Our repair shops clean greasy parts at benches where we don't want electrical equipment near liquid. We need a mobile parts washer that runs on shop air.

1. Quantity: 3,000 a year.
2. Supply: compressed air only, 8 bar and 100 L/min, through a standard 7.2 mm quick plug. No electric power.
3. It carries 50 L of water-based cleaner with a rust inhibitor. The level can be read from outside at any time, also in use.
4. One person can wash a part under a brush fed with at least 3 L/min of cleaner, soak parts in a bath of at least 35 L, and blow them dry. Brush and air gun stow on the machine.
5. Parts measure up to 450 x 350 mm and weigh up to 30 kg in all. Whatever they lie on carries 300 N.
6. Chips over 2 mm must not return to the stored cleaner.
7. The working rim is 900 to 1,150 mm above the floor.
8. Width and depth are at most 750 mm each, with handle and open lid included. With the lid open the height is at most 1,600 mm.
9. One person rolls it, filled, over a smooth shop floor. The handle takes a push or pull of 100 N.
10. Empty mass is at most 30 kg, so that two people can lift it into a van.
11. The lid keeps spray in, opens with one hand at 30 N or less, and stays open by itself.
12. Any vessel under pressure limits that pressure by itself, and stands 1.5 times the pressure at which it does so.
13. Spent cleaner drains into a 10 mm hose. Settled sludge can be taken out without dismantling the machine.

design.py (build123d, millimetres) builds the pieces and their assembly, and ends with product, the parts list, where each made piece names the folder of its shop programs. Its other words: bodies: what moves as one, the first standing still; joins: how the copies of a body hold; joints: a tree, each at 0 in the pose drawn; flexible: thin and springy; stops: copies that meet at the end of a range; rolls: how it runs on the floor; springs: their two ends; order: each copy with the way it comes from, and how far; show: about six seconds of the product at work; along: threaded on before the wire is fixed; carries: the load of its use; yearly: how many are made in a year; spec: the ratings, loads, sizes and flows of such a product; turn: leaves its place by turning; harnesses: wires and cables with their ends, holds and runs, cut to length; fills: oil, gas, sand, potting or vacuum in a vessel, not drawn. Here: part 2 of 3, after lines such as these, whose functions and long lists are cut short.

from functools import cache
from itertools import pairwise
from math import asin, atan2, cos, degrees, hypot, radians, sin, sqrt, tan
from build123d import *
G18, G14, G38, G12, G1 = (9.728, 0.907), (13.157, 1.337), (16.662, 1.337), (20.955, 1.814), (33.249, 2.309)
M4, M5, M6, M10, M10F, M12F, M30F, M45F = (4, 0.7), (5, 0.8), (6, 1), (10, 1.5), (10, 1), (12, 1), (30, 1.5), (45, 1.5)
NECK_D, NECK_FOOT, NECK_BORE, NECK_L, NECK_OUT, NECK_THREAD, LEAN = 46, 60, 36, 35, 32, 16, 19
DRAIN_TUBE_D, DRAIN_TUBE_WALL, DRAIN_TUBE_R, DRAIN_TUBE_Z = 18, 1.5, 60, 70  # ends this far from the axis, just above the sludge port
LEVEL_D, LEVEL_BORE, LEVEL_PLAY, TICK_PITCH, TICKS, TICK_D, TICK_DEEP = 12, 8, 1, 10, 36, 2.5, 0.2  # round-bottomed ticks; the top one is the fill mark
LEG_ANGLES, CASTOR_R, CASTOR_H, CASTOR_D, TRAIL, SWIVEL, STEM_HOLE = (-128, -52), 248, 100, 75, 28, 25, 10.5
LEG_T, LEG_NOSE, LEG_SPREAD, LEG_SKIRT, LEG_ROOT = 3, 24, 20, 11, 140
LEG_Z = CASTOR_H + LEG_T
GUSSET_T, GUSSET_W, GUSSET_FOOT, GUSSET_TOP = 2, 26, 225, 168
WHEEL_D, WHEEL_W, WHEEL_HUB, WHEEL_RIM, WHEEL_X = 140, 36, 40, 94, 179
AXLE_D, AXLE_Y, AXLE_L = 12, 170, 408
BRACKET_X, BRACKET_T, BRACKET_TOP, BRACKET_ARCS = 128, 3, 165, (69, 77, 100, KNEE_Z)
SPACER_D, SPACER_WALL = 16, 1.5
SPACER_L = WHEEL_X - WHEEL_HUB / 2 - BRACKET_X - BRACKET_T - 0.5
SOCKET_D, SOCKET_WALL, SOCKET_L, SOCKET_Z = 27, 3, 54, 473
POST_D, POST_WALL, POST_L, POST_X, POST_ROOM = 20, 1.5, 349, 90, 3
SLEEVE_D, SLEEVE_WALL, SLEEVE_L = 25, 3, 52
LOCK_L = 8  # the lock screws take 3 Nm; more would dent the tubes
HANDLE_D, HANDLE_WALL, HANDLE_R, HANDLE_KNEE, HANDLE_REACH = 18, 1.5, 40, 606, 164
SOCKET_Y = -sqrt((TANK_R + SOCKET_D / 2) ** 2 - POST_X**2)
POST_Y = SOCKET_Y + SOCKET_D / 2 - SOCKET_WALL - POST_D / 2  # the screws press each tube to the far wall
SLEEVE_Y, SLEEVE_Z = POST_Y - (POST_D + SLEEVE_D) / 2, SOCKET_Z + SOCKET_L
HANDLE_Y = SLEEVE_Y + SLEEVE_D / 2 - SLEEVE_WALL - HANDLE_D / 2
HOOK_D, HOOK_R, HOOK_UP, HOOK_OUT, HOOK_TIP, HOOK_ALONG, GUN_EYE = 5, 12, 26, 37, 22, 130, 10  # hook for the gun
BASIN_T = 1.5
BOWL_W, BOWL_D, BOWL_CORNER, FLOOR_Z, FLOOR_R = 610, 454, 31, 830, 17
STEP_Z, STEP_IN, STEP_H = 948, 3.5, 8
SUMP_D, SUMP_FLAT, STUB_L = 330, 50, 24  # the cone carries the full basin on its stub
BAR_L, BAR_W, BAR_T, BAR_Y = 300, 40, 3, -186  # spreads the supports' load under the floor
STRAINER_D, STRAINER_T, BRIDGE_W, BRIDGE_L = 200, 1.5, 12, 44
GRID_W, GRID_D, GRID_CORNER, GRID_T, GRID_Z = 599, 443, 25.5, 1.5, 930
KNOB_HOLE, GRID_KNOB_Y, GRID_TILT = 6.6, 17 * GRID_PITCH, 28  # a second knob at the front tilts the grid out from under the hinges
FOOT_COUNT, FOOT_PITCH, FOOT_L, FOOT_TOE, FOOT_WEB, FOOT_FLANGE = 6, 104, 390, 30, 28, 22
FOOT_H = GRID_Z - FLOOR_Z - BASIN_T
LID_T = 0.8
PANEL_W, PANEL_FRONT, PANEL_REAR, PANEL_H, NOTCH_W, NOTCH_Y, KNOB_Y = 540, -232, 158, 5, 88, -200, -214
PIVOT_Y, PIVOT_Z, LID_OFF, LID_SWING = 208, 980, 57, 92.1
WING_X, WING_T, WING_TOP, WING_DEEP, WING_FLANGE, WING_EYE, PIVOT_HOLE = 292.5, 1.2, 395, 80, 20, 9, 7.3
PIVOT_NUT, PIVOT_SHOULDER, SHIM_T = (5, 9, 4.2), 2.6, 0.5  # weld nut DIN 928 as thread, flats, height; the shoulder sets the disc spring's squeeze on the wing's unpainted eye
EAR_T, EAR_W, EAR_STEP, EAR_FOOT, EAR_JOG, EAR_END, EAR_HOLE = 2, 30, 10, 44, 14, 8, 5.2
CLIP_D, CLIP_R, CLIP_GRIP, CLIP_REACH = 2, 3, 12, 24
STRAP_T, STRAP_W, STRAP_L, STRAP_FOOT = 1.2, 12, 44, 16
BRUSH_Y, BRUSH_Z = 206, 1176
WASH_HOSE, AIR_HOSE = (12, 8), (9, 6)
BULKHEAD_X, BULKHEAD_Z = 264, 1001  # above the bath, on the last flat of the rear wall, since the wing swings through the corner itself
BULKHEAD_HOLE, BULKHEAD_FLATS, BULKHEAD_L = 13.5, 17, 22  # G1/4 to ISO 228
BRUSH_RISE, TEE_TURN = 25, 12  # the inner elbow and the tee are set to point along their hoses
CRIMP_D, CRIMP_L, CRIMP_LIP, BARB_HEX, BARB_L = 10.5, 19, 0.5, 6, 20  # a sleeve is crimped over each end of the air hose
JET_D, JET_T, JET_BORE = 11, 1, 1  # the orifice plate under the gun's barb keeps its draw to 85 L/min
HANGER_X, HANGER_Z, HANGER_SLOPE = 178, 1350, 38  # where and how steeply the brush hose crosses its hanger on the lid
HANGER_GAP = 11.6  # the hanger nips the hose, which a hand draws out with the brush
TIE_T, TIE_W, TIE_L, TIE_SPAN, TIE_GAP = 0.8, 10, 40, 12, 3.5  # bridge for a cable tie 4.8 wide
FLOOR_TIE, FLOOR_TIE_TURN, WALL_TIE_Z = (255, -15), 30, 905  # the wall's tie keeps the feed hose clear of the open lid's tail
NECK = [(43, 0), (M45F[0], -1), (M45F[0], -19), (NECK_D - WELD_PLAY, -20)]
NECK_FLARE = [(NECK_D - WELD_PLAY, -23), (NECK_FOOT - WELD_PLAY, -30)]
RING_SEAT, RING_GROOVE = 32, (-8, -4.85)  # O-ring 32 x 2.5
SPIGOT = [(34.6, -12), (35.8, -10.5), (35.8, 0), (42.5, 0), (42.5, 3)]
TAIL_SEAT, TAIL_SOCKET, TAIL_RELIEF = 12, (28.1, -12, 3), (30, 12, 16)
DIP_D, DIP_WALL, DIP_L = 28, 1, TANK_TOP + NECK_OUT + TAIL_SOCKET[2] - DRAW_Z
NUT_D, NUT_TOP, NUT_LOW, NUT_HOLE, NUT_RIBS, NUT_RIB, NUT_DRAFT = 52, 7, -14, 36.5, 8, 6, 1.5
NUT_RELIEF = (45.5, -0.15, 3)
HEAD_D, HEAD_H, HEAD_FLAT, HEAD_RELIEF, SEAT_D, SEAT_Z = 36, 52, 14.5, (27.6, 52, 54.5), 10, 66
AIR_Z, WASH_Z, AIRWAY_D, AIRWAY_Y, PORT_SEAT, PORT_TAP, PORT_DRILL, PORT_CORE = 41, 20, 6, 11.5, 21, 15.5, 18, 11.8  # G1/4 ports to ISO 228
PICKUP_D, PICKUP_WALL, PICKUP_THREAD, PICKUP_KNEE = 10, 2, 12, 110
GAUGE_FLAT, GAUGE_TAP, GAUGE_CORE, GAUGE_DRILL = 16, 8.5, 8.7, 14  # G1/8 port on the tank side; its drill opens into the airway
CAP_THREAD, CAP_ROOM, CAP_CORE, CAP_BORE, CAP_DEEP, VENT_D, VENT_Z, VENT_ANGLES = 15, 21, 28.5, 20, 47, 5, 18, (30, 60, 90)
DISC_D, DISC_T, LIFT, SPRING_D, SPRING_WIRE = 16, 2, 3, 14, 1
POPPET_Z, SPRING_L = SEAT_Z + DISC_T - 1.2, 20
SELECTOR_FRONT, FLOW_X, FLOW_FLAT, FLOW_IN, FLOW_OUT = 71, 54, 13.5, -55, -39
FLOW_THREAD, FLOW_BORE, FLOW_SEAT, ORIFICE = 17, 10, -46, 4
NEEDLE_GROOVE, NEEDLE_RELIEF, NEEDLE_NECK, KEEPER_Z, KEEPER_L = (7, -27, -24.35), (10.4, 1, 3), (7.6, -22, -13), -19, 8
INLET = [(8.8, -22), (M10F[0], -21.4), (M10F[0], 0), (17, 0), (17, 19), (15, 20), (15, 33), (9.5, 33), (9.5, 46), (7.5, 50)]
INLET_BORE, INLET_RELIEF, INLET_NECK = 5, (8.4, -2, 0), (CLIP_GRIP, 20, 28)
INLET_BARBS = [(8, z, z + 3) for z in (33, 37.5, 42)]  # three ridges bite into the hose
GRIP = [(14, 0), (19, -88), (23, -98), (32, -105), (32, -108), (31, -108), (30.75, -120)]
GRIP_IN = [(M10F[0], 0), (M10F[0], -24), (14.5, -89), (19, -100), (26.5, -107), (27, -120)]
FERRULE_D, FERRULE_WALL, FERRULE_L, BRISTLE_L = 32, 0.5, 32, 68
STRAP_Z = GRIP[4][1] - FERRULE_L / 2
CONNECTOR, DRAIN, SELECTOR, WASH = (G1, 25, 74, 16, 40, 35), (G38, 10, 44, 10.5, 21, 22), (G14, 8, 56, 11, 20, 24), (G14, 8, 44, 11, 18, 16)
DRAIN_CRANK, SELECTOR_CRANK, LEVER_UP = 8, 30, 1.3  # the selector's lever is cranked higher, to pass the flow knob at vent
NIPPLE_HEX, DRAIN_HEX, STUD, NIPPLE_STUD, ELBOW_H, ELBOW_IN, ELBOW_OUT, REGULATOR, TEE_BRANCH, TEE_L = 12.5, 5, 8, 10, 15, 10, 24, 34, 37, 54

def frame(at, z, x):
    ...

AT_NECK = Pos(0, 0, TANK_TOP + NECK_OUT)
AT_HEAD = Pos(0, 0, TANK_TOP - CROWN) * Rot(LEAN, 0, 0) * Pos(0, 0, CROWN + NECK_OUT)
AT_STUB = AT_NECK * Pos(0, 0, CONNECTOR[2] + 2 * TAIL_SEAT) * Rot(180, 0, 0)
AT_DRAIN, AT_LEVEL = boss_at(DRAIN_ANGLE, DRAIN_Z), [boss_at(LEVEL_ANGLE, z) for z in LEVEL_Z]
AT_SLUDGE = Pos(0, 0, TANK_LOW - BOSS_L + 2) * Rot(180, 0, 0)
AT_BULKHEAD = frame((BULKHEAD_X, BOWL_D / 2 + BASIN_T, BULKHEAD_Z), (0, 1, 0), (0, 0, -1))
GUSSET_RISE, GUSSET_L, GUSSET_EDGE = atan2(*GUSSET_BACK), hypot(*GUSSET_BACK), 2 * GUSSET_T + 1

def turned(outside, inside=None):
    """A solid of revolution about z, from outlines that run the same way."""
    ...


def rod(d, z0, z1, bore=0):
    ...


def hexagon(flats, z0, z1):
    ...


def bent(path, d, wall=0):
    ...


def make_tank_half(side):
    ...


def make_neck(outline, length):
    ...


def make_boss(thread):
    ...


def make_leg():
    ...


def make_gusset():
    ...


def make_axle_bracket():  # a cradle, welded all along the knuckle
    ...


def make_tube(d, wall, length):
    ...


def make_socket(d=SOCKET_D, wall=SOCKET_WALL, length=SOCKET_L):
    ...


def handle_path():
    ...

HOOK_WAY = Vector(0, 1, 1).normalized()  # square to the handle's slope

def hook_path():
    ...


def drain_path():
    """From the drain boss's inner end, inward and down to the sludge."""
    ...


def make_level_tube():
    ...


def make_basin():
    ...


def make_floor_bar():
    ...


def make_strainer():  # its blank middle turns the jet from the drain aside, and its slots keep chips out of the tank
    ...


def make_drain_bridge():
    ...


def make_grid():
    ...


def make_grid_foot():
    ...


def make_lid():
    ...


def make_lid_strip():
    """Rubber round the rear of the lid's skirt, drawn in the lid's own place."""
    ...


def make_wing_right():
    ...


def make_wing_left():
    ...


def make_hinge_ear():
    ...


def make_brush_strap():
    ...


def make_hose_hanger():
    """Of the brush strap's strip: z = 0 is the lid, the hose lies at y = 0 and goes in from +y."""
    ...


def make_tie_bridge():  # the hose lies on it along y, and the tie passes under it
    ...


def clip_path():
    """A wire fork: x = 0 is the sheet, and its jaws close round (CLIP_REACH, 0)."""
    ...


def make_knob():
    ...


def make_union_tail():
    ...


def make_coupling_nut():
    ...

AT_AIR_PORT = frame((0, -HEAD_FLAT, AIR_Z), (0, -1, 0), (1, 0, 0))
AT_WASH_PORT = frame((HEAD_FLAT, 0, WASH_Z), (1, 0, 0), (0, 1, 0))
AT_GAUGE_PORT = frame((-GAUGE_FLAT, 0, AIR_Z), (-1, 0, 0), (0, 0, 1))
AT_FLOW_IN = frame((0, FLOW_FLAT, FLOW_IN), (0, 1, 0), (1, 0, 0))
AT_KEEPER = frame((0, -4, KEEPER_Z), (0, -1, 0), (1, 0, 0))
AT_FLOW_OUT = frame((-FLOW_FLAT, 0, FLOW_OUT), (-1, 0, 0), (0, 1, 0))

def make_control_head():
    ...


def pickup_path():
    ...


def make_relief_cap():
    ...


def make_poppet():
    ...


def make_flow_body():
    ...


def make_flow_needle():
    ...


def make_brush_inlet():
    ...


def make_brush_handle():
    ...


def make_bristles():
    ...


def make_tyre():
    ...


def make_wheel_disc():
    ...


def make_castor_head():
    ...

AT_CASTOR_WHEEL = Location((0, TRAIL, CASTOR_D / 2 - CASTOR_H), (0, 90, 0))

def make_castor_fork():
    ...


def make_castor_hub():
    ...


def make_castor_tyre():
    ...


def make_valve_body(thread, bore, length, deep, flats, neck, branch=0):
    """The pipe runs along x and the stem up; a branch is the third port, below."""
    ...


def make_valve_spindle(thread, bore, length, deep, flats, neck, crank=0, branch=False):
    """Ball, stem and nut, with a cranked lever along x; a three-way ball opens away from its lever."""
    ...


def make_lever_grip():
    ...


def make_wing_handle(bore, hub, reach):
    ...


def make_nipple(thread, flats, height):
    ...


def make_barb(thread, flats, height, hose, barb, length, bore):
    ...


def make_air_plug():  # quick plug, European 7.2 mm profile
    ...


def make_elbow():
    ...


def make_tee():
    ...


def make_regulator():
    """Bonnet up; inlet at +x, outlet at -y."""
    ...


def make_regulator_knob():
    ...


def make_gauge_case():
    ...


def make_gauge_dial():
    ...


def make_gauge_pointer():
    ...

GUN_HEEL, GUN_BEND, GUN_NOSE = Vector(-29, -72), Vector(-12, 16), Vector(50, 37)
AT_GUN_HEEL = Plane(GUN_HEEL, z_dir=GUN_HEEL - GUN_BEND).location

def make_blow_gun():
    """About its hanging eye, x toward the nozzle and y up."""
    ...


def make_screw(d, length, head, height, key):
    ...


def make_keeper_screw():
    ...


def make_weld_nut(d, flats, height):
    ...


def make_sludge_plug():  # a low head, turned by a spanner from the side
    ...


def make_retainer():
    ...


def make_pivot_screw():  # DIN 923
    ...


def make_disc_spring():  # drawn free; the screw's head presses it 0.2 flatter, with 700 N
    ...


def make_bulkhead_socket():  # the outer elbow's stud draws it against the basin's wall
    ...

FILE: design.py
def make_crimp_sleeve():
    """As crimped on the hose, with its lip closed behind the last barb."""
    hose, neck = AIR_HOSE
    return turned([(CRIMP_D - 1, 0), (CRIMP_D, CRIMP_LIP), (CRIMP_D, CRIMP_L)], [(neck, 0), (neck, CRIMP_LIP), (hose, CRIMP_LIP), (hose, CRIMP_L)])


def make_dome_nut():
    with BuildPart() as nut:
        add([hexagon(16, 0, 8), rod(15.2, 8, 20)])
        fillet(nut.edges().sort_by(Axis.Z)[-1], 7.5)
        add(rod(M10[0], 0, 12), mode=Mode.SUBTRACT)
    return nut.part


def make_o_ring(bore, cord):
    with BuildPart() as ring:
        Torus((bore + cord) / 2, cord / 2)
    return ring.part


# Where the units sit
SIDES = (-1, 1)
AT_CONNECTOR = AT_NECK * frame((0, 0, TAIL_SEAT + CONNECTOR[2] / 2), (-1, 0, 0), (0, 0, 1))
AT_DRAIN_VALVE = AT_DRAIN * frame((0, 0, DRAIN_HEX + DRAIN[2] / 2), (1, 0, 0), (0, 0, 1))
AT_SELECTOR = AT_HEAD * frame((0, -SELECTOR_FRONT, AIR_Z), (0, -1, 0), (1, 0, 0))
SELECTOR_BRANCH = SELECTOR_FRONT - HEAD_FLAT - NIPPLE_HEX
AT_FLOW = AT_SELECTOR * Rot(-LEAN, 0, 0) * Pos(FLOW_X, 0, -FLOW_OUT)
AT_WASH = AT_HEAD * Pos(HEAD_FLAT + NIPPLE_HEX + WASH[2] / 2, 0, WASH_Z)  # the brush's tap
AT_REGULATOR = AT_FLOW * Pos(0, FLOW_FLAT + NIPPLE_HEX + REGULATOR / 2, FLOW_IN)
AT_GAUGE = AT_HEAD * AT_GAUGE_PORT * Rot(0, 0, LEAN)  # on the tank side of the selector, dial upright
AT_TEE = AT_REGULATOR * frame((REGULATOR / 2, 0, 0), (1, 0, 0), (0, 0, -1)) * Rot(0, 0, TEE_TURN)
AT_TEE_BARB = AT_TEE * Location((0, -16, TEE_BRANCH), (90, 0, 0))
AT_HOOK = Pos(POST_X, HANDLE_Y - HOOK_ALONG, HANDLE_KNEE + HOOK_ALONG)
HOOK_SEAT = AT_HOOK.position + HOOK_WAY * HOOK_UP + (HOOK_OUT - HOOK_R, 0, 0)
AT_GUN = frame(HOOK_SEAT - (0, 0, (GUN_EYE - HOOK_D) / 2 - 0.5), (1, 0, 0), (0, 1, 0))
AT_LID = Location((0, PIVOT_Y, PIVOT_Z), (-90, 0, 0)) * Pos(0, -PIVOT_Y, LID_OFF)
AT_BRUSH = Pos(CLIP_REACH + WING_T - WING_X, BRUSH_Y, BRUSH_Z)
AT_HANGER = frame((HANGER_X, PIVOT_Y + LID_OFF + PANEL_H, HANGER_Z), (0, -1, 0), (1, 0, 0))
AT_GRID_KNOBS = [Pos(0, s * GRID_KNOB_Y, GRID_Z) for s in SIDES]
AT_STRAINER = Pos(0, 0, AT_STUB.position.Z + STUB_L + BRIDGE_W)
AT_CASTORS = [Pos(CASTOR_R * cos(radians(a)), CASTOR_R * sin(radians(a)), CASTOR_H) * Rot(0, 0, SWIVEL) for a in LEG_ANGLES]
AT_WHEELS = [Location((s * WHEEL_X, AXLE_Y, WHEEL_D / 2), (0, s * 90, 0)) for s in SIDES]
AT_GUSSET = frame((GUSSET_FOOT, 0, LEG_Z), (-sin(GUSSET_RISE), 0, cos(GUSSET_RISE)), (cos(GUSSET_RISE), 0, sin(GUSSET_RISE))) * Pos(0, 0, -GUSSET_EDGE)
AT_SOCKET = AT_BULKHEAD * Pos(0, 0, -BASIN_T) * Rot(180, 0, 0)
AT_ELBOWS = [AT_LEVEL[0], AT_LEVEL[1] * Rot(0, 0, 180), AT_HEAD * AT_WASH_PORT * Pos(0, 0, NIPPLE_HEX + WASH[2]) * Rot(0, 0, -LEAN),
             AT_BULKHEAD, AT_SOCKET * Pos(0, 0, BULKHEAD_L) * Rot(0, 0, -90 - BRUSH_RISE)]
AT_BARBS = [AT_TEE_BARB, AT_GUN * AT_GUN_HEEL]
AT_TIES = [Pos(*FLOOR_TIE, FLOOR_Z) * Rot(180, 0, FLOOR_TIE_TURN), frame((BULKHEAD_X, BOWL_D / 2 - STEP_IN + BASIN_T, WALL_TIE_Z), (0, 1, 0), (-1, 0, 0))]
LOCK_TIPS = ((POST_Y - POST_D / 2, SOCKET_Z + SOCKET_L / 2), (POST_Y - POST_D / 2, FLOOR_Z - BAR_T - SOCKET_L / 2), (HANDLE_Y - HANDLE_D / 2, SLEEVE_Z + SLEEVE_L / 2))
AT_LOCKS = [Location((s * POST_X, y, z), (90, 0, 0)) for y, z in LOCK_TIPS for s in SIDES]
AT_PIVOTS = [Location((s * (BOWL_W / 2 - EAR_STEP - EAR_T), PIVOT_Y, PIVOT_Z), (0, -s * 90, 0)) for s in SIDES]

if __name__ == "__main__":
    boss, socket, leg, gusset, bracket = make_boss(G14), make_socket(), make_leg(), make_gusset(), make_axle_bracket()
    tail, nut, ring, elbow, knob, grip = make_union_tail(), make_coupling_nut(), make_o_ring(RING_SEAT, 2.5), make_elbow(), make_knob(), make_lever_grip()
    nipple, barb = make_nipple(G14, 17, NIPPLE_HEX), make_barb(G14, 17, BARB_HEX, AIR_HOSE[1], 7, BARB_L, 4)
    foot, button = make_grid_foot(), make_screw(M6[0], 10, 10.5, 3.3, 4)
    assembly = Compound(children=[
        make_tank_half(-1),  # Tank bottom-1
        make_tank_half(1),  # Tank top-1
        AT_NECK * make_neck(NECK + NECK_FLARE, NECK_L),  # Centre neck-1
        AT_HEAD * make_neck(NECK, NECK_L),  # Head neck-1
        *[p * boss for p in AT_LEVEL],  # Level boss
        AT_DRAIN * make_boss(G38),  # Drain boss-1
        AT_DRAIN * bent(drain_path(), DRAIN_TUBE_D, DRAIN_TUBE_WALL),  # Drain tube-1
        AT_SLUDGE * make_boss(G12),  # Sludge boss-1
        *[Pos(s * POST_X, SOCKET_Y, SOCKET_Z) * socket for s in SIDES],  # Tank socket
        *[Rot(0, 0, a) * leg for a in LEG_ANGLES],  # Castor leg
        *[Rot(0, 0, a) * AT_GUSSET * gusset for a in LEG_ANGLES],  # Gusset
        *[frame((x, AXLE_Y, WHEEL_D / 2), (1, 0, 0), (0, 1, 0)) * bracket for x in (-BRACKET_X - BRACKET_T, BRACKET_X)],  # Axle bracket
        Location((-AXLE_L / 2, AXLE_Y, WHEEL_D / 2), (0, 90, 0)) * rod(AXLE_D, 0, AXLE_L),  # Axle-1
        *[p * Pos(0, 0, BRACKET_X + BRACKET_T - WHEEL_X) * make_tube(SPACER_D, SPACER_WALL, SPACER_L) for p in AT_WHEELS],  # Wheel spacer
        *[p * make_wheel_disc() for p in AT_WHEELS],  # Wheel disc
        *[p * make_tyre() for p in AT_WHEELS],  # Tyre
        *[p * Pos(0, 0, WHEEL_HUB / 2 + 0.3) * make_retainer() for p in AT_WHEELS],  # Retainer
        *[p * make_castor_head() for p in AT_CASTORS],  # Castor head
        *[p * make_castor_fork() for p in AT_CASTORS],  # Castor fork
        *[p * AT_CASTOR_WHEEL * make_castor_hub() for p in AT_CASTORS],  # Castor hub
        *[p * AT_CASTOR_WHEEL * make_castor_tyre() for p in AT_CASTORS],  # Castor tyre
        *[p * Pos(0, 0, LEG_T) * make_dome_nut() for p in AT_CASTORS],  # Dome nut
        AT_SLUDGE * rod(26, 0, 1.5, 21),  # Plug seal-1
        AT_SLUDGE * Pos(0, 0, 1.5) * make_sludge_plug(),  # Sludge plug-1
        AT_DRAIN * make_nipple(G38, 19, DRAIN_HEX),  # Drain nipple-1
        AT_DRAIN_VALVE * make_valve_body(*DRAIN),  # Drain valve-1
        AT_DRAIN_VALVE * Rot(0, 0, 90) * make_valve_spindle(*DRAIN, DRAIN_CRANK),  # Drain lever-1
        AT_DRAIN_VALVE * Rot(0, 0, 90) * Pos(0, 0, DRAIN[5] + LEVER_UP + DRAIN_CRANK) * grip,  # Drain grip-1
        AT_DRAIN * Pos(0, 0, DRAIN_HEX + DRAIN[2]) * make_barb(G38, 19, 7, 10, 11.2, 24, 7.5),  # Drain tail-1
        *[p * elbow for p in AT_ELBOWS],  # Elbow
        Pos((AT_LEVEL[0] * Pos(ELBOW_IN + LEVEL_PLAY, 0, ELBOW_H)).position) * Rot(0, 0, -110) * make_level_tube(),  # Level tube-1
        *[p * tail for p in (AT_NECK, AT_STUB)],  # Union tail
        *[p * nut for p in (AT_NECK, AT_STUB, AT_HEAD)],  # Coupling nut
        *[p * Pos(0, 0, sum(RING_GROOVE) / 2) * ring for p in (AT_NECK, AT_STUB, AT_HEAD)],  # Union ring
        AT_NECK * Pos(0, 0, TAIL_SOCKET[2] - DIP_L) * make_tube(DIP_D, DIP_WALL, DIP_L),  # Dip tube-1
        AT_CONNECTOR * make_valve_body(*CONNECTOR),  # Connector valve-1
        AT_CONNECTOR * make_valve_spindle(*CONNECTOR),  # Connector ball-1
        AT_CONNECTOR * Pos(0, 0, CONNECTOR[5] + 0.3) * make_wing_handle(CONNECTOR[1], 25, 33),  # Connector handle-1
        AT_HEAD * make_control_head(),  # Control head-1
        AT_HEAD * bent(pickup_path(), PICKUP_D, PICKUP_WALL),  # Pickup tube-1
        AT_HEAD * Pos(0, 0, POPPET_Z - DISC_T / 2) * rod(DISC_D, 0, DISC_T),  # Relief disc-1
        AT_HEAD * Pos(0, 0, POPPET_Z) * make_poppet(),  # Poppet-1
        AT_HEAD * Pos(0, 0, HEAD_H + CAP_DEEP - SPRING_L) * make_tube(SPRING_D, SPRING_WIRE, SPRING_L),  # Relief spring-1
        AT_HEAD * Pos(0, 0, HEAD_H) * make_relief_cap(),  # Relief cap-1
        *[p * nipple for p in (AT_HEAD * AT_AIR_PORT, AT_FLOW * AT_FLOW_OUT, AT_FLOW * AT_FLOW_IN)],  # Nipple
        AT_HEAD * AT_WASH_PORT * nipple,  # Wash nipple-1
        AT_WASH * make_valve_body(*WASH),  # Wash valve-1
        AT_WASH * Rot(0, 0, -90) * make_valve_spindle(*WASH),  # Wash ball-1
        AT_WASH * Rot(0, 0, -90) * Pos(0, 0, WASH[5] + 0.3) * make_wing_handle(WASH[1], 16, 17),  # Wash handle-1
        AT_SELECTOR * make_valve_body(*SELECTOR, SELECTOR_BRANCH),  # Selector valve-1
        AT_SELECTOR * Rot(0, 0, -90) * make_valve_spindle(*SELECTOR, SELECTOR_CRANK, branch=True),  # Selector lever-1
        AT_SELECTOR * Rot(0, 0, -90) * Pos(0, 0, SELECTOR[5] + LEVER_UP + SELECTOR_CRANK) * grip,  # Selector grip-1
        AT_FLOW * make_flow_body(),  # Flow body-1
        AT_FLOW * make_flow_needle(),  # Flow needle-1
        AT_FLOW * Pos(0, 0, sum(NEEDLE_GROOVE[1:]) / 2) * make_o_ring(NEEDLE_GROOVE[0], 1.8),  # Needle ring-1
        AT_FLOW * AT_KEEPER * make_keeper_screw(),  # Keeper screw-1
        AT_REGULATOR * make_regulator(),  # Regulator-1
        AT_REGULATOR * Pos(0, 0, REGULATOR / 2 + 18) * make_regulator_knob(),  # Regulator knob-1
        AT_GAUGE * make_gauge_case(),  # Gauge-1
        AT_GAUGE * make_gauge_dial(),  # Gauge dial-1
        AT_GAUGE * make_gauge_pointer(),  # Gauge pointer-1
        AT_TEE * make_tee(),  # Inlet tee-1
        AT_TEE * Pos(0, 0, TEE_L) * make_air_plug(),  # Air plug-1
        *[p * barb for p in AT_BARBS],  # Air barb
        *[p * Pos(0, 0, BARB_HEX) * make_crimp_sleeve() for p in AT_BARBS],  # Crimp sleeve
        *[Pos(s * POST_X, POST_Y, FLOOR_Z - BAR_T - POST_ROOM - POST_L) * make_tube(POST_D, POST_WALL, POST_L) for s in SIDES],  # Support
        *[Pos(s * POST_X, SLEEVE_Y, SLEEVE_Z) * make_socket(SLEEVE_D, SLEEVE_WALL, SLEEVE_L) for s in SIDES],  # Handle sleeve
        Pos(0, HANDLE_Y, SLEEVE_Z) * bent(handle_path(), HANDLE_D, HANDLE_WALL),  # Handle-1
        AT_HOOK * bent(hook_path(), HOOK_D),  # Gun hook-1
        AT_GUN * make_blow_gun(),  # Blow gun-1
        AT_BARBS[1] * rod(JET_D, -STUD - JET_T, -STUD, JET_BORE),  # Gun orifice-1
        *[p * Pos(0, 0, LOCK_L) * make_screw(M6[0], LOCK_L, 10, 6, 5) for p in AT_LOCKS],  # Lock screw
        make_basin(),  # Basin-1
        AT_STUB * make_neck(NECK, STUB_L),  # Drain stub-1
        AT_STRAINER * make_drain_bridge(),  # Drain bridge-1
        AT_STRAINER * make_strainer(),  # Strainer-1
        AT_STRAINER * Pos(0, 0, STRAINER_T) * button,  # Strainer screw-1
        AT_SOCKET * make_bulkhead_socket(),  # Bulkhead socket-1
        *[p * make_tie_bridge() for p in AT_TIES],  # Tie bridge
        Pos(0, BAR_Y, FLOOR_Z - BAR_T) * make_floor_bar(),  # Floor bar-1
        *[Pos(s * POST_X, SOCKET_Y, FLOOR_Z - BAR_T - SOCKET_L) * socket for s in SIDES],  # Basin socket
        *[frame((s * BOWL_W / 2, PIVOT_Y, PIVOT_Z), (-s, 0, 0), (0, 0, s)) * make_hinge_ear() for s in SIDES],  # Hinge ear
        Pos(0, 0, GRID_Z) * make_grid(),  # Grid-1
        *[p * frame((-FOOT_FLANGE / 2, 0, GRID_Z - FOOT_H), (1, 0, 0), (0, 1, 0)) * foot for p in GridLocations(FOOT_PITCH, 0, FOOT_COUNT, 1)],  # Grid foot
        *[p * knob for p in (*[k * Pos(0, 0, GRID_T) for k in AT_GRID_KNOBS], AT_LID * Pos(0, KNOB_Y, LID_T))],  # Knob
        *[p * Rot(180, 0, 0) * button for p in (*AT_GRID_KNOBS, AT_LID * Pos(0, KNOB_Y, -1.6))],  # Knob screw
        AT_LID * Pos(0, KNOB_Y, -1.6) * rod(12, 0, 1.6, 6.4),  # Knob washer-1
        AT_LID * make_lid(),  # Lid-1
        AT_LID * make_lid_strip(),  # Lid strip-1
        frame((-WING_X, PIVOT_Y, PIVOT_Z), (1, 0, 0), (0, 0, 1)) * make_wing_left(),  # Wing left-1
        frame((WING_X, PIVOT_Y, PIVOT_Z), (-1, 0, 0), (0, 0, 1)) * make_wing_right(),  # Wing right-1
        *[p * Pos(0, 0, -EAR_T - PIVOT_NUT[2]) * make_weld_nut(*PIVOT_NUT) for p in AT_PIVOTS],  # Pivot nut
        *[p * rod(14, 0, SHIM_T, 7.2) for p in AT_PIVOTS],  # Friction washer
        *[p * Pos(0, 0, SHIM_T + WING_T) * make_disc_spring() for p in AT_PIVOTS],  # Disc spring
        *[p * make_pivot_screw() for p in AT_PIVOTS],  # Pivot screw
        AT_BRUSH * Pos(-CLIP_REACH, 0, INLET_NECK[2] - CLIP_D / 2) * bent(clip_path(), CLIP_D),  # Clip-1
        AT_HANGER * make_hose_hanger(),  # Hose hanger-1
        AT_BRUSH * frame((-CLIP_REACH, -FERRULE_D / 2 - STRAP_T, STRAP_Z), (0, 1, 0), (0, 0, 1)) * make_brush_strap(),  # Brush strap-1
        AT_BRUSH * make_brush_inlet(),  # Brush inlet-1
        AT_BRUSH * make_brush_handle(),  # Brush handle-1
        AT_BRUSH * Pos(0, 0, GRIP[4][1] - FERRULE_L) * make_tube(FERRULE_D, FERRULE_WALL, FERRULE_L),  # Ferrule-1
        AT_BRUSH * Pos(0, 0, GRIP[-1][1]) * make_bristles(),  # Bristles-1
    ])


def thread(size, male, a, b):
    """A thread between two points, or between two heights on the z axis."""
    a, b = [p if isinstance(p, tuple) else (0, 0, p) for p in (a, b)]
    return {"male": male, "d": size[0], "pitch": size[1], "from": a, "to": b}


def made(folder, material, finish, *threads, **more):
    return {"folder": folder, "material": material, "finish": finish, **({"threads": threads} if threads else {}), **more}


def bought(name, material, finish, grams, *threads):
    return {"bought": name, "material": material, "finish": finish, "grams": grams, **({"threads": threads} if threads else {})}


def valve_ports(size, bore, length, deep, *_):
    return [thread(size, False, (s * length / 2, 0, 0), (s * (length / 2 - deep), 0, 0)) for s in SIDES]


def nipple_studs(size, height):
    return thread(size, True, 0, -NIPPLE_STUD), thread(size, True, height, height + NIPPLE_STUD)


def spot(place, *point):
    return (place * Pos(*point)).position


def way(place, *direction):
    return spot(place, *direction) - place.position


def put(names, direction=None, travel=40):
    return {"put": names.split(", "), **({"from": direction, "travel": travel} if direction else {})}


def along(names, place, travel=30):
    """Put on from the +z side of a place, or with a negative travel from its -z side."""
    return put(names, way(place, 0, 0, 1 if travel > 0 else -1), abs(travel))


def group(name, *steps):
    return {"group": name, "steps": list(steps)}


def hinge(name, place, swing=None, on="frame", **more):
    return {"name": name, "type": "hinge", "on": on, "moves": name, "at": place.position, "axis": way(place, 0, 0, 1), **({"range": swing} if swing else {}), **more}


def hose_end(copy, place, seat):
    """A hose pushed home on a barb that points along z."""
    return {"on": copy, "by": "fitting", "at": spot(place, 0, 0, seat), "out": way(place, 0, 0, 1)}


def elbow_end(n):
    return hose_end(f"Elbow-{n}", AT_ELBOWS[n - 1] * Location((0, 0, ELBOW_H), (0, 90, 0)), ELBOW_IN)


def hose_tie(n):
    return {"tie": f"Tie bridge-{n}", "at": spot(AT_TIES[n - 1], 0, 0, TIE_GAP + TIE_T + WASH_HOSE[0] / 2), "along": way(AT_TIES[n - 1], 0, 1, 0)}


def hose(name, after, kind, size, ends, holds, run):
    return {"name": name, "after": after, "ends": ends, "holds": holds, "runs": [run],
            "cables": [{"kind": kind.format(*size), "d": size[0], "finish": HOSE_FINISH, "from": run[0], "to": run[-1]}]}


GREEN, GREY, RED = "#08963a paint", "#b9bdc6 paint", "#dc1e1e plastic"
SHEET, STEEL, AXLE_STEEL, STAINLESS, BRASS, ALLOY = "steel DC01", "mild steel S235", "structural steel S355", "stainless steel 304", "brass C360", "aluminium 6061-T6"
WHEEL, CASTOR = "solid wheel 140 x 36, bore 12, rubber on steel disc, 80 kg", "swivel castor 75 x 22, stem M10 x 14 with locking patch, 60 kg"
DRAIN_VALVE, CONNECTOR_VALVE = "nickel-plated mini ball valve G3/8 female, cranked lever, DN 10, 30 bar", "ball valve G1, female, wing handle, DN 25, 30 bar"
SELECTOR_VALVE, AIR_REGULATOR = "three-way ball valve G1/4, L port, bottom entry, 30 bar", "air pressure regulator G1/4, 10 bar in, 0 to 1 bar out, locking knob, no gauge port"
GAUGE, WASH_VALVE = "back-entry pressure gauge 40, 0 to 1 bar, G1/8", "mini ball valve G1/4, female, wing handle, DN 8, 15 bar"
AIR_BARB, PVC_HOSE, PU_HOSE = "hose barb fitting G1/4, hose 6 mm, with crimp sleeve, 10 bar", "PVC hose {}x{}, translucent white, oil resistant, 3 bar", "PU hose {}x{}, translucent white, 10 bar"
STUD14, STUD38, NECK_M45 = thread(G14, True, 0, -STUD), thread(G38, True, 0, -STUD), thread(M45F, True, 0, -NECK_THREAD)
X, Y, Z, LEFT, FRONT, BELOW = (1, 0, 0), (0, 1, 0), (0, 0, 1), (-1, 0, 0), (0, -1, 0), (0, 0, -1)
HOSE_FINISH = "#e8eaec plastic"
AIR_IN, AIR_OUT, WASH_OUT = spot(AT_TEE, 0, 0, TEE_L + 22), spot(AT_HEAD, 0, AIRWAY_Y, -8), spot(AT_ELBOWS[2], ELBOW_IN, 0, ELBOW_H)
FEET = [f"Grid foot-{n}" for n in range(1, FOOT_COUNT + 1)]

product = {
    "name": "Mobile air-operated parts washer",
    "yearly": 3000,
    "pieces": {
        "Tank bottom": made("tank_bottom", SHEET, GREEN),
        "Tank top": made("tank_top", SHEET, GREEN),
        "Centre neck": made("centre_neck", STEEL, GREEN, NECK_M45),
        "Head neck": made("head_neck", STEEL, GREEN, NECK_M45),
        "Drain stub": made("drain_stub", STEEL, GREY, NECK_M45),
        "Level boss": made("boss_g14", STEEL, GREEN),
        "Drain boss": made("boss_g38", STEEL, GREEN),
        "Drain tube": made("drain_tube", STAINLESS, "stainless steel"),
        "Sludge boss": made("boss_g12", STEEL, GREEN),
        "Tank socket": made("socket", STEEL, GREEN),
        "Basin socket": made("socket", STEEL, GREY),
        "Castor leg": made("castor_leg", SHEET, GREEN),
        "Gusset": made("gusset", SHEET, GREEN),
        "Axle bracket": made("axle_bracket", SHEET, GREEN),
        "Axle": made("axle", AXLE_STEEL, GREEN),
        "Wheel spacer": made("wheel_spacer", "HDPE", "black plastic"),
        "Level tube": made("level_tube", "PVC", "clear"),
        "Union tail": made("union_tail", BRASS, "nickel"),
        "Coupling nut": made("coupling_nut", "zinc", "chrome", thread(M45F, False, NUT_LOW, NUT_RELIEF[1])),
        "Dip tube": made("dip_tube", STAINLESS, "stainless steel"),
        "Control head": made("control_head", ALLOY, "aluminium", thread(M30F, True, HEAD_RELIEF[2], 64), thread(M10F, False, SPIGOT[0][1], SPIGOT[0][1] + PICKUP_THREAD + 2), thread(G18, False, (-GAUGE_FLAT, 0, AIR_Z), (GAUGE_TAP - GAUGE_FLAT, 0, AIR_Z))),
        "Pickup tube": made("pickup_tube", STAINLESS, "stainless steel", thread(M10F, True, 0, -PICKUP_THREAD)),
        "Relief disc": made("relief_disc", "rubber NBR", "black rubber"),
        "Poppet": made("poppet", BRASS, "brass"),
        "Relief spring": made("relief_spring", STAINLESS, "stainless steel"),
        "Relief cap": made("relief_cap", "free-cutting steel 11SMnPb30", "#a8a35a zinc steel", thread(M30F, False, 0, CAP_THREAD)),
        "Flow body": made("flow_body", ALLOY, "aluminium", thread(M12F, False, 0, -FLOW_THREAD)),
        "Flow needle": made("flow_needle", BRASS, "nickel", thread(M12F, True, NEEDLE_NECK[2], NEEDLE_RELIEF[1])),
        "Support": made("support", STEEL, "chrome"),
        "Handle sleeve": made("handle_sleeve", STEEL, "chrome"),
        "Handle": made("handle", STEEL, "chrome"),
        "Gun hook": made("gun_hook", STEEL, "chrome"),
        "Gun orifice": made("gun_orifice", BRASS, "brass"),
        "Basin": made("basin", SHEET, GREY),
        "Drain bridge": made("drain_bridge", STEEL, GREY),
        "Strainer": made("strainer", STAINLESS, "stainless steel"),
        "Floor bar": made("floor_bar", SHEET, GREY),
        "Hinge ear": made("hinge_ear", SHEET, GREY),
        "Tie bridge": made("tie_bridge", SHEET, GREY),
        "Grid": made("grid", SHEET, "zinc steel"),
        "Grid foot": made("grid_foot", SHEET, "zinc steel"),
        "Knob": made("knob", BRASS, "nickel"),
        "Lid": made("lid", SHEET, GREY),
        "Lid strip": made("lid_strip", "rubber NBR", "black rubber"),
        "Wing left": made("wing_left", SHEET, GREY),
        "Wing right": made("wing_right", SHEET, GREY),
        "Clip": made("clip", STAINLESS, GREY),  # hard-drawn spring wire of this grade
        "Hose hanger": made("hose_hanger", SHEET, GREY),
        "Brush strap": made("brush_strap", SHEET, GREY),
        "Brush inlet": made("brush_inlet", BRASS, "brass", thread(M10F, True, INLET[0][1], INLET_RELIEF[1])),
        "Brush handle": made("brush_handle", "PP", "#f0e2c8 plastic", thread(M10F, False, 0, GRIP_IN[1][1])),
        "Ferrule": made("ferrule", STAINLESS, "chrome"),
        "Bristles": bought("nylon bristle knot 31 x 68 with centre hole", "PA6", "white plastic", 15),
        "Wheel disc": bought(WHEEL, "steel", "zinc steel", 220),
        "Tyre": bought(WHEEL, "rubber", "black rubber", 380),
        "Retainer": bought("push-on retaining clip 12 mm", "spring steel", "blackened steel", 2),
        "Castor head": bought(CASTOR, "steel", "zinc steel", 60, thread(M10, True, 0, 14)),
        "Castor fork": bought(CASTOR, "steel", "zinc steel", 115),
        "Castor hub": bought(CASTOR, "PP", "grey plastic", 30),
        "Castor tyre": bought(CASTOR, "rubber", "black rubber", 60),
        "Dome nut": {"bought": "DIN1587 M10"},
        "Plug seal": bought("flat sealing ring DIN 7603 21 x 26 x 1.5, copper, for G 1/2", "copper", "copper", 2.5),
        "Sludge plug": bought("screw plug G1/2, nickel-plated brass, low hexagon head 27", "brass", "nickel", 70, thread(G12, True, 0, -14)),
        "Drain nipple": bought("hexagon nipple G3/8, pre-coated with sealant", "brass", "nickel", 28, *nipple_studs(G38, DRAIN_HEX)),
        "Drain valve": bought(DRAIN_VALVE, "brass", "nickel", 99, *valve_ports(*DRAIN)),
        "Drain lever": bought(DRAIN_VALVE, STAINLESS, "stainless steel", 30),
        "Drain grip": bought(DRAIN_VALVE, "PVC", RED, 4),
        "Drain tail": bought("nickel-plated hose tail G3/8 for 10 mm hose, pre-coated with sealant", "brass", "nickel", 28, STUD38),
        "Elbow": bought("swivel compression elbow G1/4, 12 mm tube, with seal and tube insert, 10 bar", "brass", "nickel", 45, STUD14),
        "Union ring": {"bought": "ORING 32x2.5", "material": "rubber NBR"},
        "Needle ring": {"bought": "ORING 7x1.8", "material": "rubber NBR"},
        "Connector valve": bought(CONNECTOR_VALVE, "brass", "nickel", 380, *valve_ports(*CONNECTOR)),
        "Connector ball": bought(CONNECTOR_VALVE, "brass", "chrome", 90),
        "Connector handle": bought(CONNECTOR_VALVE, "aluminium", "#dc1e1e paint", 25),
        "Nipple": bought("steel hexagon nipple G1/4, pre-coated with locking sealant", "steel", "zinc steel", 34, *nipple_studs(G14, NIPPLE_HEX)),
        "Wash nipple": bought("hexagon nipple G1/4, pre-coated with sealant", "brass", "nickel", 36, *nipple_studs(G14, NIPPLE_HEX)),
        "Wash valve": bought(WASH_VALVE, "brass", "nickel", 70, *valve_ports(*WASH)),
        "Wash ball": bought(WASH_VALVE, "brass", "chrome", 10),
        "Wash handle": bought(WASH_VALVE, "PA6", "black plastic", 5),
        "Bulkhead socket": bought("hexagon socket G1/4, female both ends, 17 x 22, nickel-plated brass", "brass", "nickel", 22, thread(G14, False, 0, BULKHEAD_L)),
        "Selector valve": bought(SELECTOR_VALVE, "brass", "nickel", 140, *valve_ports(*SELECTOR), thread(G14, False, -SELECTOR_BRANCH, SELECTOR[3] - SELECTOR_BRANCH)),
        "Selector lever": bought(SELECTOR_VALVE, STAINLESS, "stainless steel", 30),
        "Selector grip": bought(SELECTOR_VALVE, "PVC", RED, 4),
        "Regulator": bought(AIR_REGULATOR, "zinc", "black paint", 130, thread(G14, False, (17, 0, 0), (6, 0, 0)), thread(G14, False, (0, -17, 0), (0, -6, 0))),
        "Regulator knob": bought(AIR_REGULATOR, "acetal (POM)", "black plastic", 10),
        "Gauge": bought(GAUGE, "brass", "black paint", 60, thread(G18, True, 0, -STUD)),
        "Gauge dial": bought(GAUGE, "aluminium", "white paint", 8),
        "Gauge pointer": bought(GAUGE, "aluminium", "black paint", 0.2),
        "Inlet tee": bought("street tee G1/4, pre-coated with sealant", "brass", "nickel", 90, STUD14, thread(G14, False, TEE_L, TEE_L - 13), thread(G14, False, (0, -16, TEE_BRANCH), (0, -7, TEE_BRANCH))),
        "Air plug": bought("quick-coupling plug 7.2 mm, G1/4, 16 bar", "brass", "nickel", 20, STUD14),
        "Air barb": bought(AIR_BARB, "brass", "brass", 20, STUD14),
        "Crimp sleeve": bought(AIR_BARB, "brass", "nickel", 4),
        "Blow gun": bought("air blow gun G1/4, 10 bar, 3 mm safety nozzle with four 1 mm side vents", "aluminium", "aluminium", 150, thread(G14, False, tuple(GUN_HEEL), tuple(spot(AT_GUN_HEEL, 0, 0, -9)))),
        "Pivot nut": bought("square weld nut DIN 928 M5", STEEL, GREY, 2, thread(M5, False, 0, PIVOT_NUT[2])),
        "Lock screw": {"bought": "ISO4762 M6x8", "finish": "blackened steel"},
        "Keeper screw": bought("set screw M4 x 8, flat point, with locking patch", STAINLESS, "stainless steel", 0.6, thread(M4, True, 0, KEEPER_L)),
        "Knob screw": {"bought": "ISO7380 M6x10", "material": STAINLESS},
        "Strainer screw": {"bought": "ISO7380 M6x10", "material": STAINLESS},
        "Friction washer": bought("bronze thrust washer 7.2 x 14 x 0.5", "phosphor bronze", "bronze", 0.5),
        "Disc spring": {**bought("stainless disc spring DIN 2093 A, 14 x 7.2 x 0.8, 797 N", "stainless spring steel 301", "stainless steel", 0.7), "flexible": True},
        "Knob washer": {"bought": "ISO7089 M6", "material": STAINLESS},
        "Pivot screw": bought("shoulder screw DIN 923 M5, shoulder 7 x 2.6, with locking patch", STAINLESS, "stainless steel", 3, thread(M5, True, 0, -7)),
    },
    "bodies": {
        "frame": ["Tank bottom-1"],
        "lid": ["Lid-1", "Lid strip-1", "Wing left-1", "Wing right-1", "Clip-1", "Hose hanger-1", "Brush strap-1", "Knob-3", "Knob screw-3", "Knob washer-1", "Brush inlet-1", "Brush handle-1", "Ferrule-1", "Bristles-1"],
        "connector": ["Connector ball-1", "Connector handle-1"],
        "drain": ["Drain lever-1", "Drain grip-1"],
        "selector": ["Selector lever-1", "Selector grip-1"],
        "wash": ["Wash ball-1", "Wash handle-1"],
        "flow": ["Flow needle-1", "Needle ring-1"],
        "regulator": ["Regulator knob-1"],
        "relief": ["Poppet-1", "Relief disc-1"],
        **{f"wheel {n}": [f"Wheel disc-{n}", f"Tyre-{n}"] for n in (1, 2)},
        **{f"swivel {n}": [f"Castor fork-{n}"] for n in (1, 2)},
        **{f"castor {n}": [f"Castor hub-{n}", f"Castor tyre-{n}"] for n in (1, 2)},
    },

    "joins": [  # pipe threads and the pickup tube's are set with sealant, lock and knob screws with thread locker
        # MIG and TIG welds
        *[["Tank top-1", c, "weld"] for c in ("Tank bottom-1", "Centre neck-1", "Head neck-1", "Level boss-2", "Tank socket-1", "Tank socket-2")],
        *[["Tank bottom-1", c, "weld"] for c in ("Level boss-1", "Drain boss-1", "Sludge boss-1")],
        *[["Tank bottom-1", f"{c}-{n}", "weld"] for c in ("Castor leg", "Gusset", "Axle bracket") for n in (1, 2)],
        *[[f"{a}-{n}", f"{b}-{n}", "weld"] for a, b in (("Gusset", "Castor leg"), ("Handle sleeve", "Support")) for n in (1, 2)],
        ["Basin-1", "Drain stub-1", "weld"], ["Drain stub-1", "Drain bridge-1", "weld"], ["Floor bar-1", "Basin socket-1", "weld"], ["Floor bar-1", "Basin socket-2", "weld"],
        ["Axle-1", "Axle bracket-1", "weld"], ["Axle-1", "Axle bracket-2", "weld"], ["Gun hook-1", "Handle-1", "weld"], ["Drain boss-1", "Drain tube-1", "weld"],
        # spot and projection welds
        *[["Basin-1", c, "weld"] for c in ("Floor bar-1", "Hinge ear-1", "Hinge ear-2", "Tie bridge-1", "Tie bridge-2")], *[[f"Hinge ear-{n}", f"Pivot nut-{n}", "weld"] for n in (1, 2)],
        *[["Grid-1", c, "weld"] for c in FEET],
        *[["Lid-1", c, "weld"] for c in ("Wing left-1", "Wing right-1", "Hose hanger-1")], ["Wing left-1", "Clip-1", "weld"], ["Wing left-1", "Brush strap-1", "weld"],
        ["Dip tube-1", "Union tail-1", "solder"],  # soft solder on the nickel, before the ring goes on
        ["Relief disc-1", "Poppet-1", "glue"], ["Lid strip-1", "Lid-1", "glue"],
        ["Ferrule-1", "Brush handle-1", "crimp"], ["Ferrule-1", "Bristles-1", "crimp"],
        ["Clip-1", "Brush inlet-1", "snap"],
        ["Axle-1", "Retainer-1", "clamp"], ["Axle-1", "Retainer-2", "clamp"],  # their teeth bite into the axle
        ["Level tube-1", "Elbow-1", "crimp"], ["Level tube-1", "Elbow-2", "crimp"],  # each elbow's nut squeezes an olive onto the tube
        ["Drain grip-1", "Drain lever-1", "press"], ["Selector grip-1", "Selector lever-1", "press"],
        ["Gauge pointer-1", "Gauge dial-1", "press"],
        *[[c, "Basin-1", "rests"] for c in FEET],
        ["Blow gun-1", "Gun hook-1", "linked"],  # hangs by its eye on an upturned hook and lifts off
    ],
    "joints": [
        hinge("lid", Location((0, PIVOT_Y, PIVOT_Z), (0, 90, 0)), [0, LID_SWING], holds_by=["Disc spring-1", "Wing left-1"]),  # friction pivots; open, its weight lies behind them
        # the four ball valves end their turns on stops of their own
        hinge("connector", AT_CONNECTOR, [-90, 0], holds_by=["Connector ball-1", "Connector valve-1"]),
        hinge("drain", AT_DRAIN_VALVE, [-90, 0], holds_by=["Drain lever-1", "Drain valve-1"]),  # opens clockwise, away from the tank
        hinge("selector", AT_SELECTOR, [-90, 90], holds_by=["Selector lever-1", "Selector valve-1"]),  # air (lever away from the flow knob), off, vent
        hinge("wash", AT_WASH, [0, 90], holds_by=["Wash ball-1", "Wash valve-1"]),
        hinge("regulator", AT_REGULATOR, holds_by=["Regulator knob-1", "Regulator-1"]),  # several turns between its own stops, and pushed in to lock
        hinge("flow", AT_FLOW, [-720, 360], type="screw", pitch=M12F[1], holds_by=["Needle ring-1", "Flow body-1"]),
        hinge("relief", AT_HEAD * Pos(0, 0, POPPET_Z), [0, LIFT], type="slide", holds_by="load"),
        *[hinge(f"wheel {n}", p) for n, p in enumerate(AT_WHEELS, 1)],
        *[hinge(f"swivel {n}", p) for n, p in enumerate(AT_CASTORS, 1)],
        *[hinge(f"castor {n}", p * AT_CASTOR_WHEEL, on=f"swivel {n}") for n, p in enumerate(AT_CASTORS, 1)],
    ],
    "stops": [
        {"joint": "lid", "at": 0, "between": ["Wing right-1", "Basin-1"]},
        {"joint": "lid", "at": LID_SWING, "between": ["Lid-1", "Basin-1"]},
        {"joint": "flow", "at": -720, "between": ["Flow needle-1", "Flow body-1"]},
        {"joint": "flow", "at": 360, "between": ["Flow needle-1", "Keeper screw-1"]},
        {"joint": "relief", "at": 0, "between": ["Relief disc-1", "Control head-1"]},
        {"joint": "relief", "at": LIFT, "between": ["Poppet-1", "Relief cap-1"]},
    ],
    "springs": [{"copy": "Relief spring-1", "from": ["relief", spot(AT_HEAD, 0, 0, HEAD_H + CAP_DEEP - SPRING_L)], "to": ["frame", spot(AT_HEAD, 0, 0, HEAD_H + CAP_DEEP)]}],
    "rolls": {"along": FRONT, "wheels": [[f"{joint} {n}", f"{tyre}-{n}"] for joint, tyre in (("wheel", "Tyre"), ("castor", "Castor tyre")) for n in (1, 2)]},
    "harnesses": [  # no electrics: two hoses carry the cleaner at 0.5 bar, and one the gun's air at 8 bar
        hose("Feed hose", "@basin", PVC_HOSE, WASH_HOSE, {"valve": elbow_end(3), "bulkhead": elbow_end(4)}, {"floor": hose_tie(1), "wall": hose_tie(2)},
             ["valve", 300, (100, -70, 720), (165, -55, 775), "floor", 342, (285, 160, 795), "wall", 87, "bulkhead"]),
        hose("Brush hose", "@brush", PVC_HOSE, WASH_HOSE, {"bulkhead": elbow_end(5), "brush": hose_end("Brush inlet-1", AT_BRUSH, INLET_BARBS[0][1])},
             {"lid": {"by": "Hose hanger-1", "at": spot(AT_HANGER, 0, 0, STRAP_T + HANGER_GAP / 2), "along": way(AT_HANGER * Rot(0, 0, -HANGER_SLOPE), -1, 0, 0)}},
             ["bulkhead", 418, (175, 220, 1135), (210, 250, 1260), "lid", 556, (50, 255, 1395), (-190, 215, 1345), "brush"]),
        hose("Gun hose", "@gun", PU_HOSE, AIR_HOSE, {"tee": hose_end("Air barb-1", AT_BARBS[0], BARB_HEX + CRIMP_LIP), "gun": hose_end("Air barb-2", AT_BARBS[1], BARB_HEX + CRIMP_LIP)}, {},
             ["tee", 595, (110, -180, 560), (110, -270, 445), (115, -365, 560), "gun"]),
    ],
    "order": [
        put("Tank bottom-1"), along("Sludge boss-1", AT_SLUDGE), along("Drain boss-1", AT_DRAIN), along("Level boss-1", AT_LEVEL[0]), put("Drain tube-1", Z, 290),
        group("tank top", put("Tank top-1"), along("Centre neck-1", AT_NECK), along("Head neck-1", AT_HEAD), along("Level boss-2", AT_LEVEL[1])), put("@tank top", Z),
        put("Tank socket-1, Tank socket-2", FRONT), put("Castor leg-1, Castor leg-2", FRONT, 80), put("Gusset-1, Gusset-2", FRONT, 80),
        put("Axle bracket-1, Axle bracket-2", Y), put("Axle-1", X, AXLE_L),
        *[along(c, p, 120) for n, p in enumerate(AT_WHEELS, 1) for c in (f"Wheel spacer-{n}", f"Wheel disc-{n}, Tyre-{n}", f"Retainer-{n}")],
        *[put(f"Castor head-{n}, Castor fork-{n}, Castor hub-{n}, Castor tyre-{n}", BELOW) for n in (1, 2)], put("Dome nut-1, Dome nut-2", Z, 20),
        along("Plug seal-1", AT_SLUDGE, 10), along("Sludge plug-1", AT_SLUDGE, 17),
        along("Drain nipple-1", AT_DRAIN), along("Drain valve-1, Drain lever-1, Drain grip-1", AT_DRAIN), along("Drain tail-1", AT_DRAIN),
        group("level gauge", put("Level tube-1"), put("Elbow-1", BELOW), put("Elbow-2", Z)), along("@level gauge", AT_LEVEL[0]),
        group("lower tail", put("Union tail-1"), put("Dip tube-1", BELOW), put("Union ring-1", BELOW, DIP_L), put("Coupling nut-1", Z, 50)),
        group("upper tail", put("Union tail-2"), put("Union ring-2", Z), put("Coupling nut-2", BELOW, 50)),
        group("connector", put("Connector valve-1, Connector ball-1, Connector handle-1"), put("@lower tail", BELOW), put("@upper tail", Z)), put("@connector", Z, DIP_L + 20),
        group("poppet", put("Poppet-1"), along("Relief disc-1", AT_HEAD, -10)),
        group("needle", put("Flow needle-1"), along("Needle ring-1", AT_FLOW, -30)),
        group("flow valve", put("Flow body-1"), along("@needle", AT_FLOW, 60), along("Keeper screw-1", AT_FLOW * AT_KEEPER), along("Nipple-2", AT_FLOW * AT_FLOW_OUT), along("Nipple-3", AT_FLOW * AT_FLOW_IN),
              put("Regulator-1, Regulator knob-1", Z)),
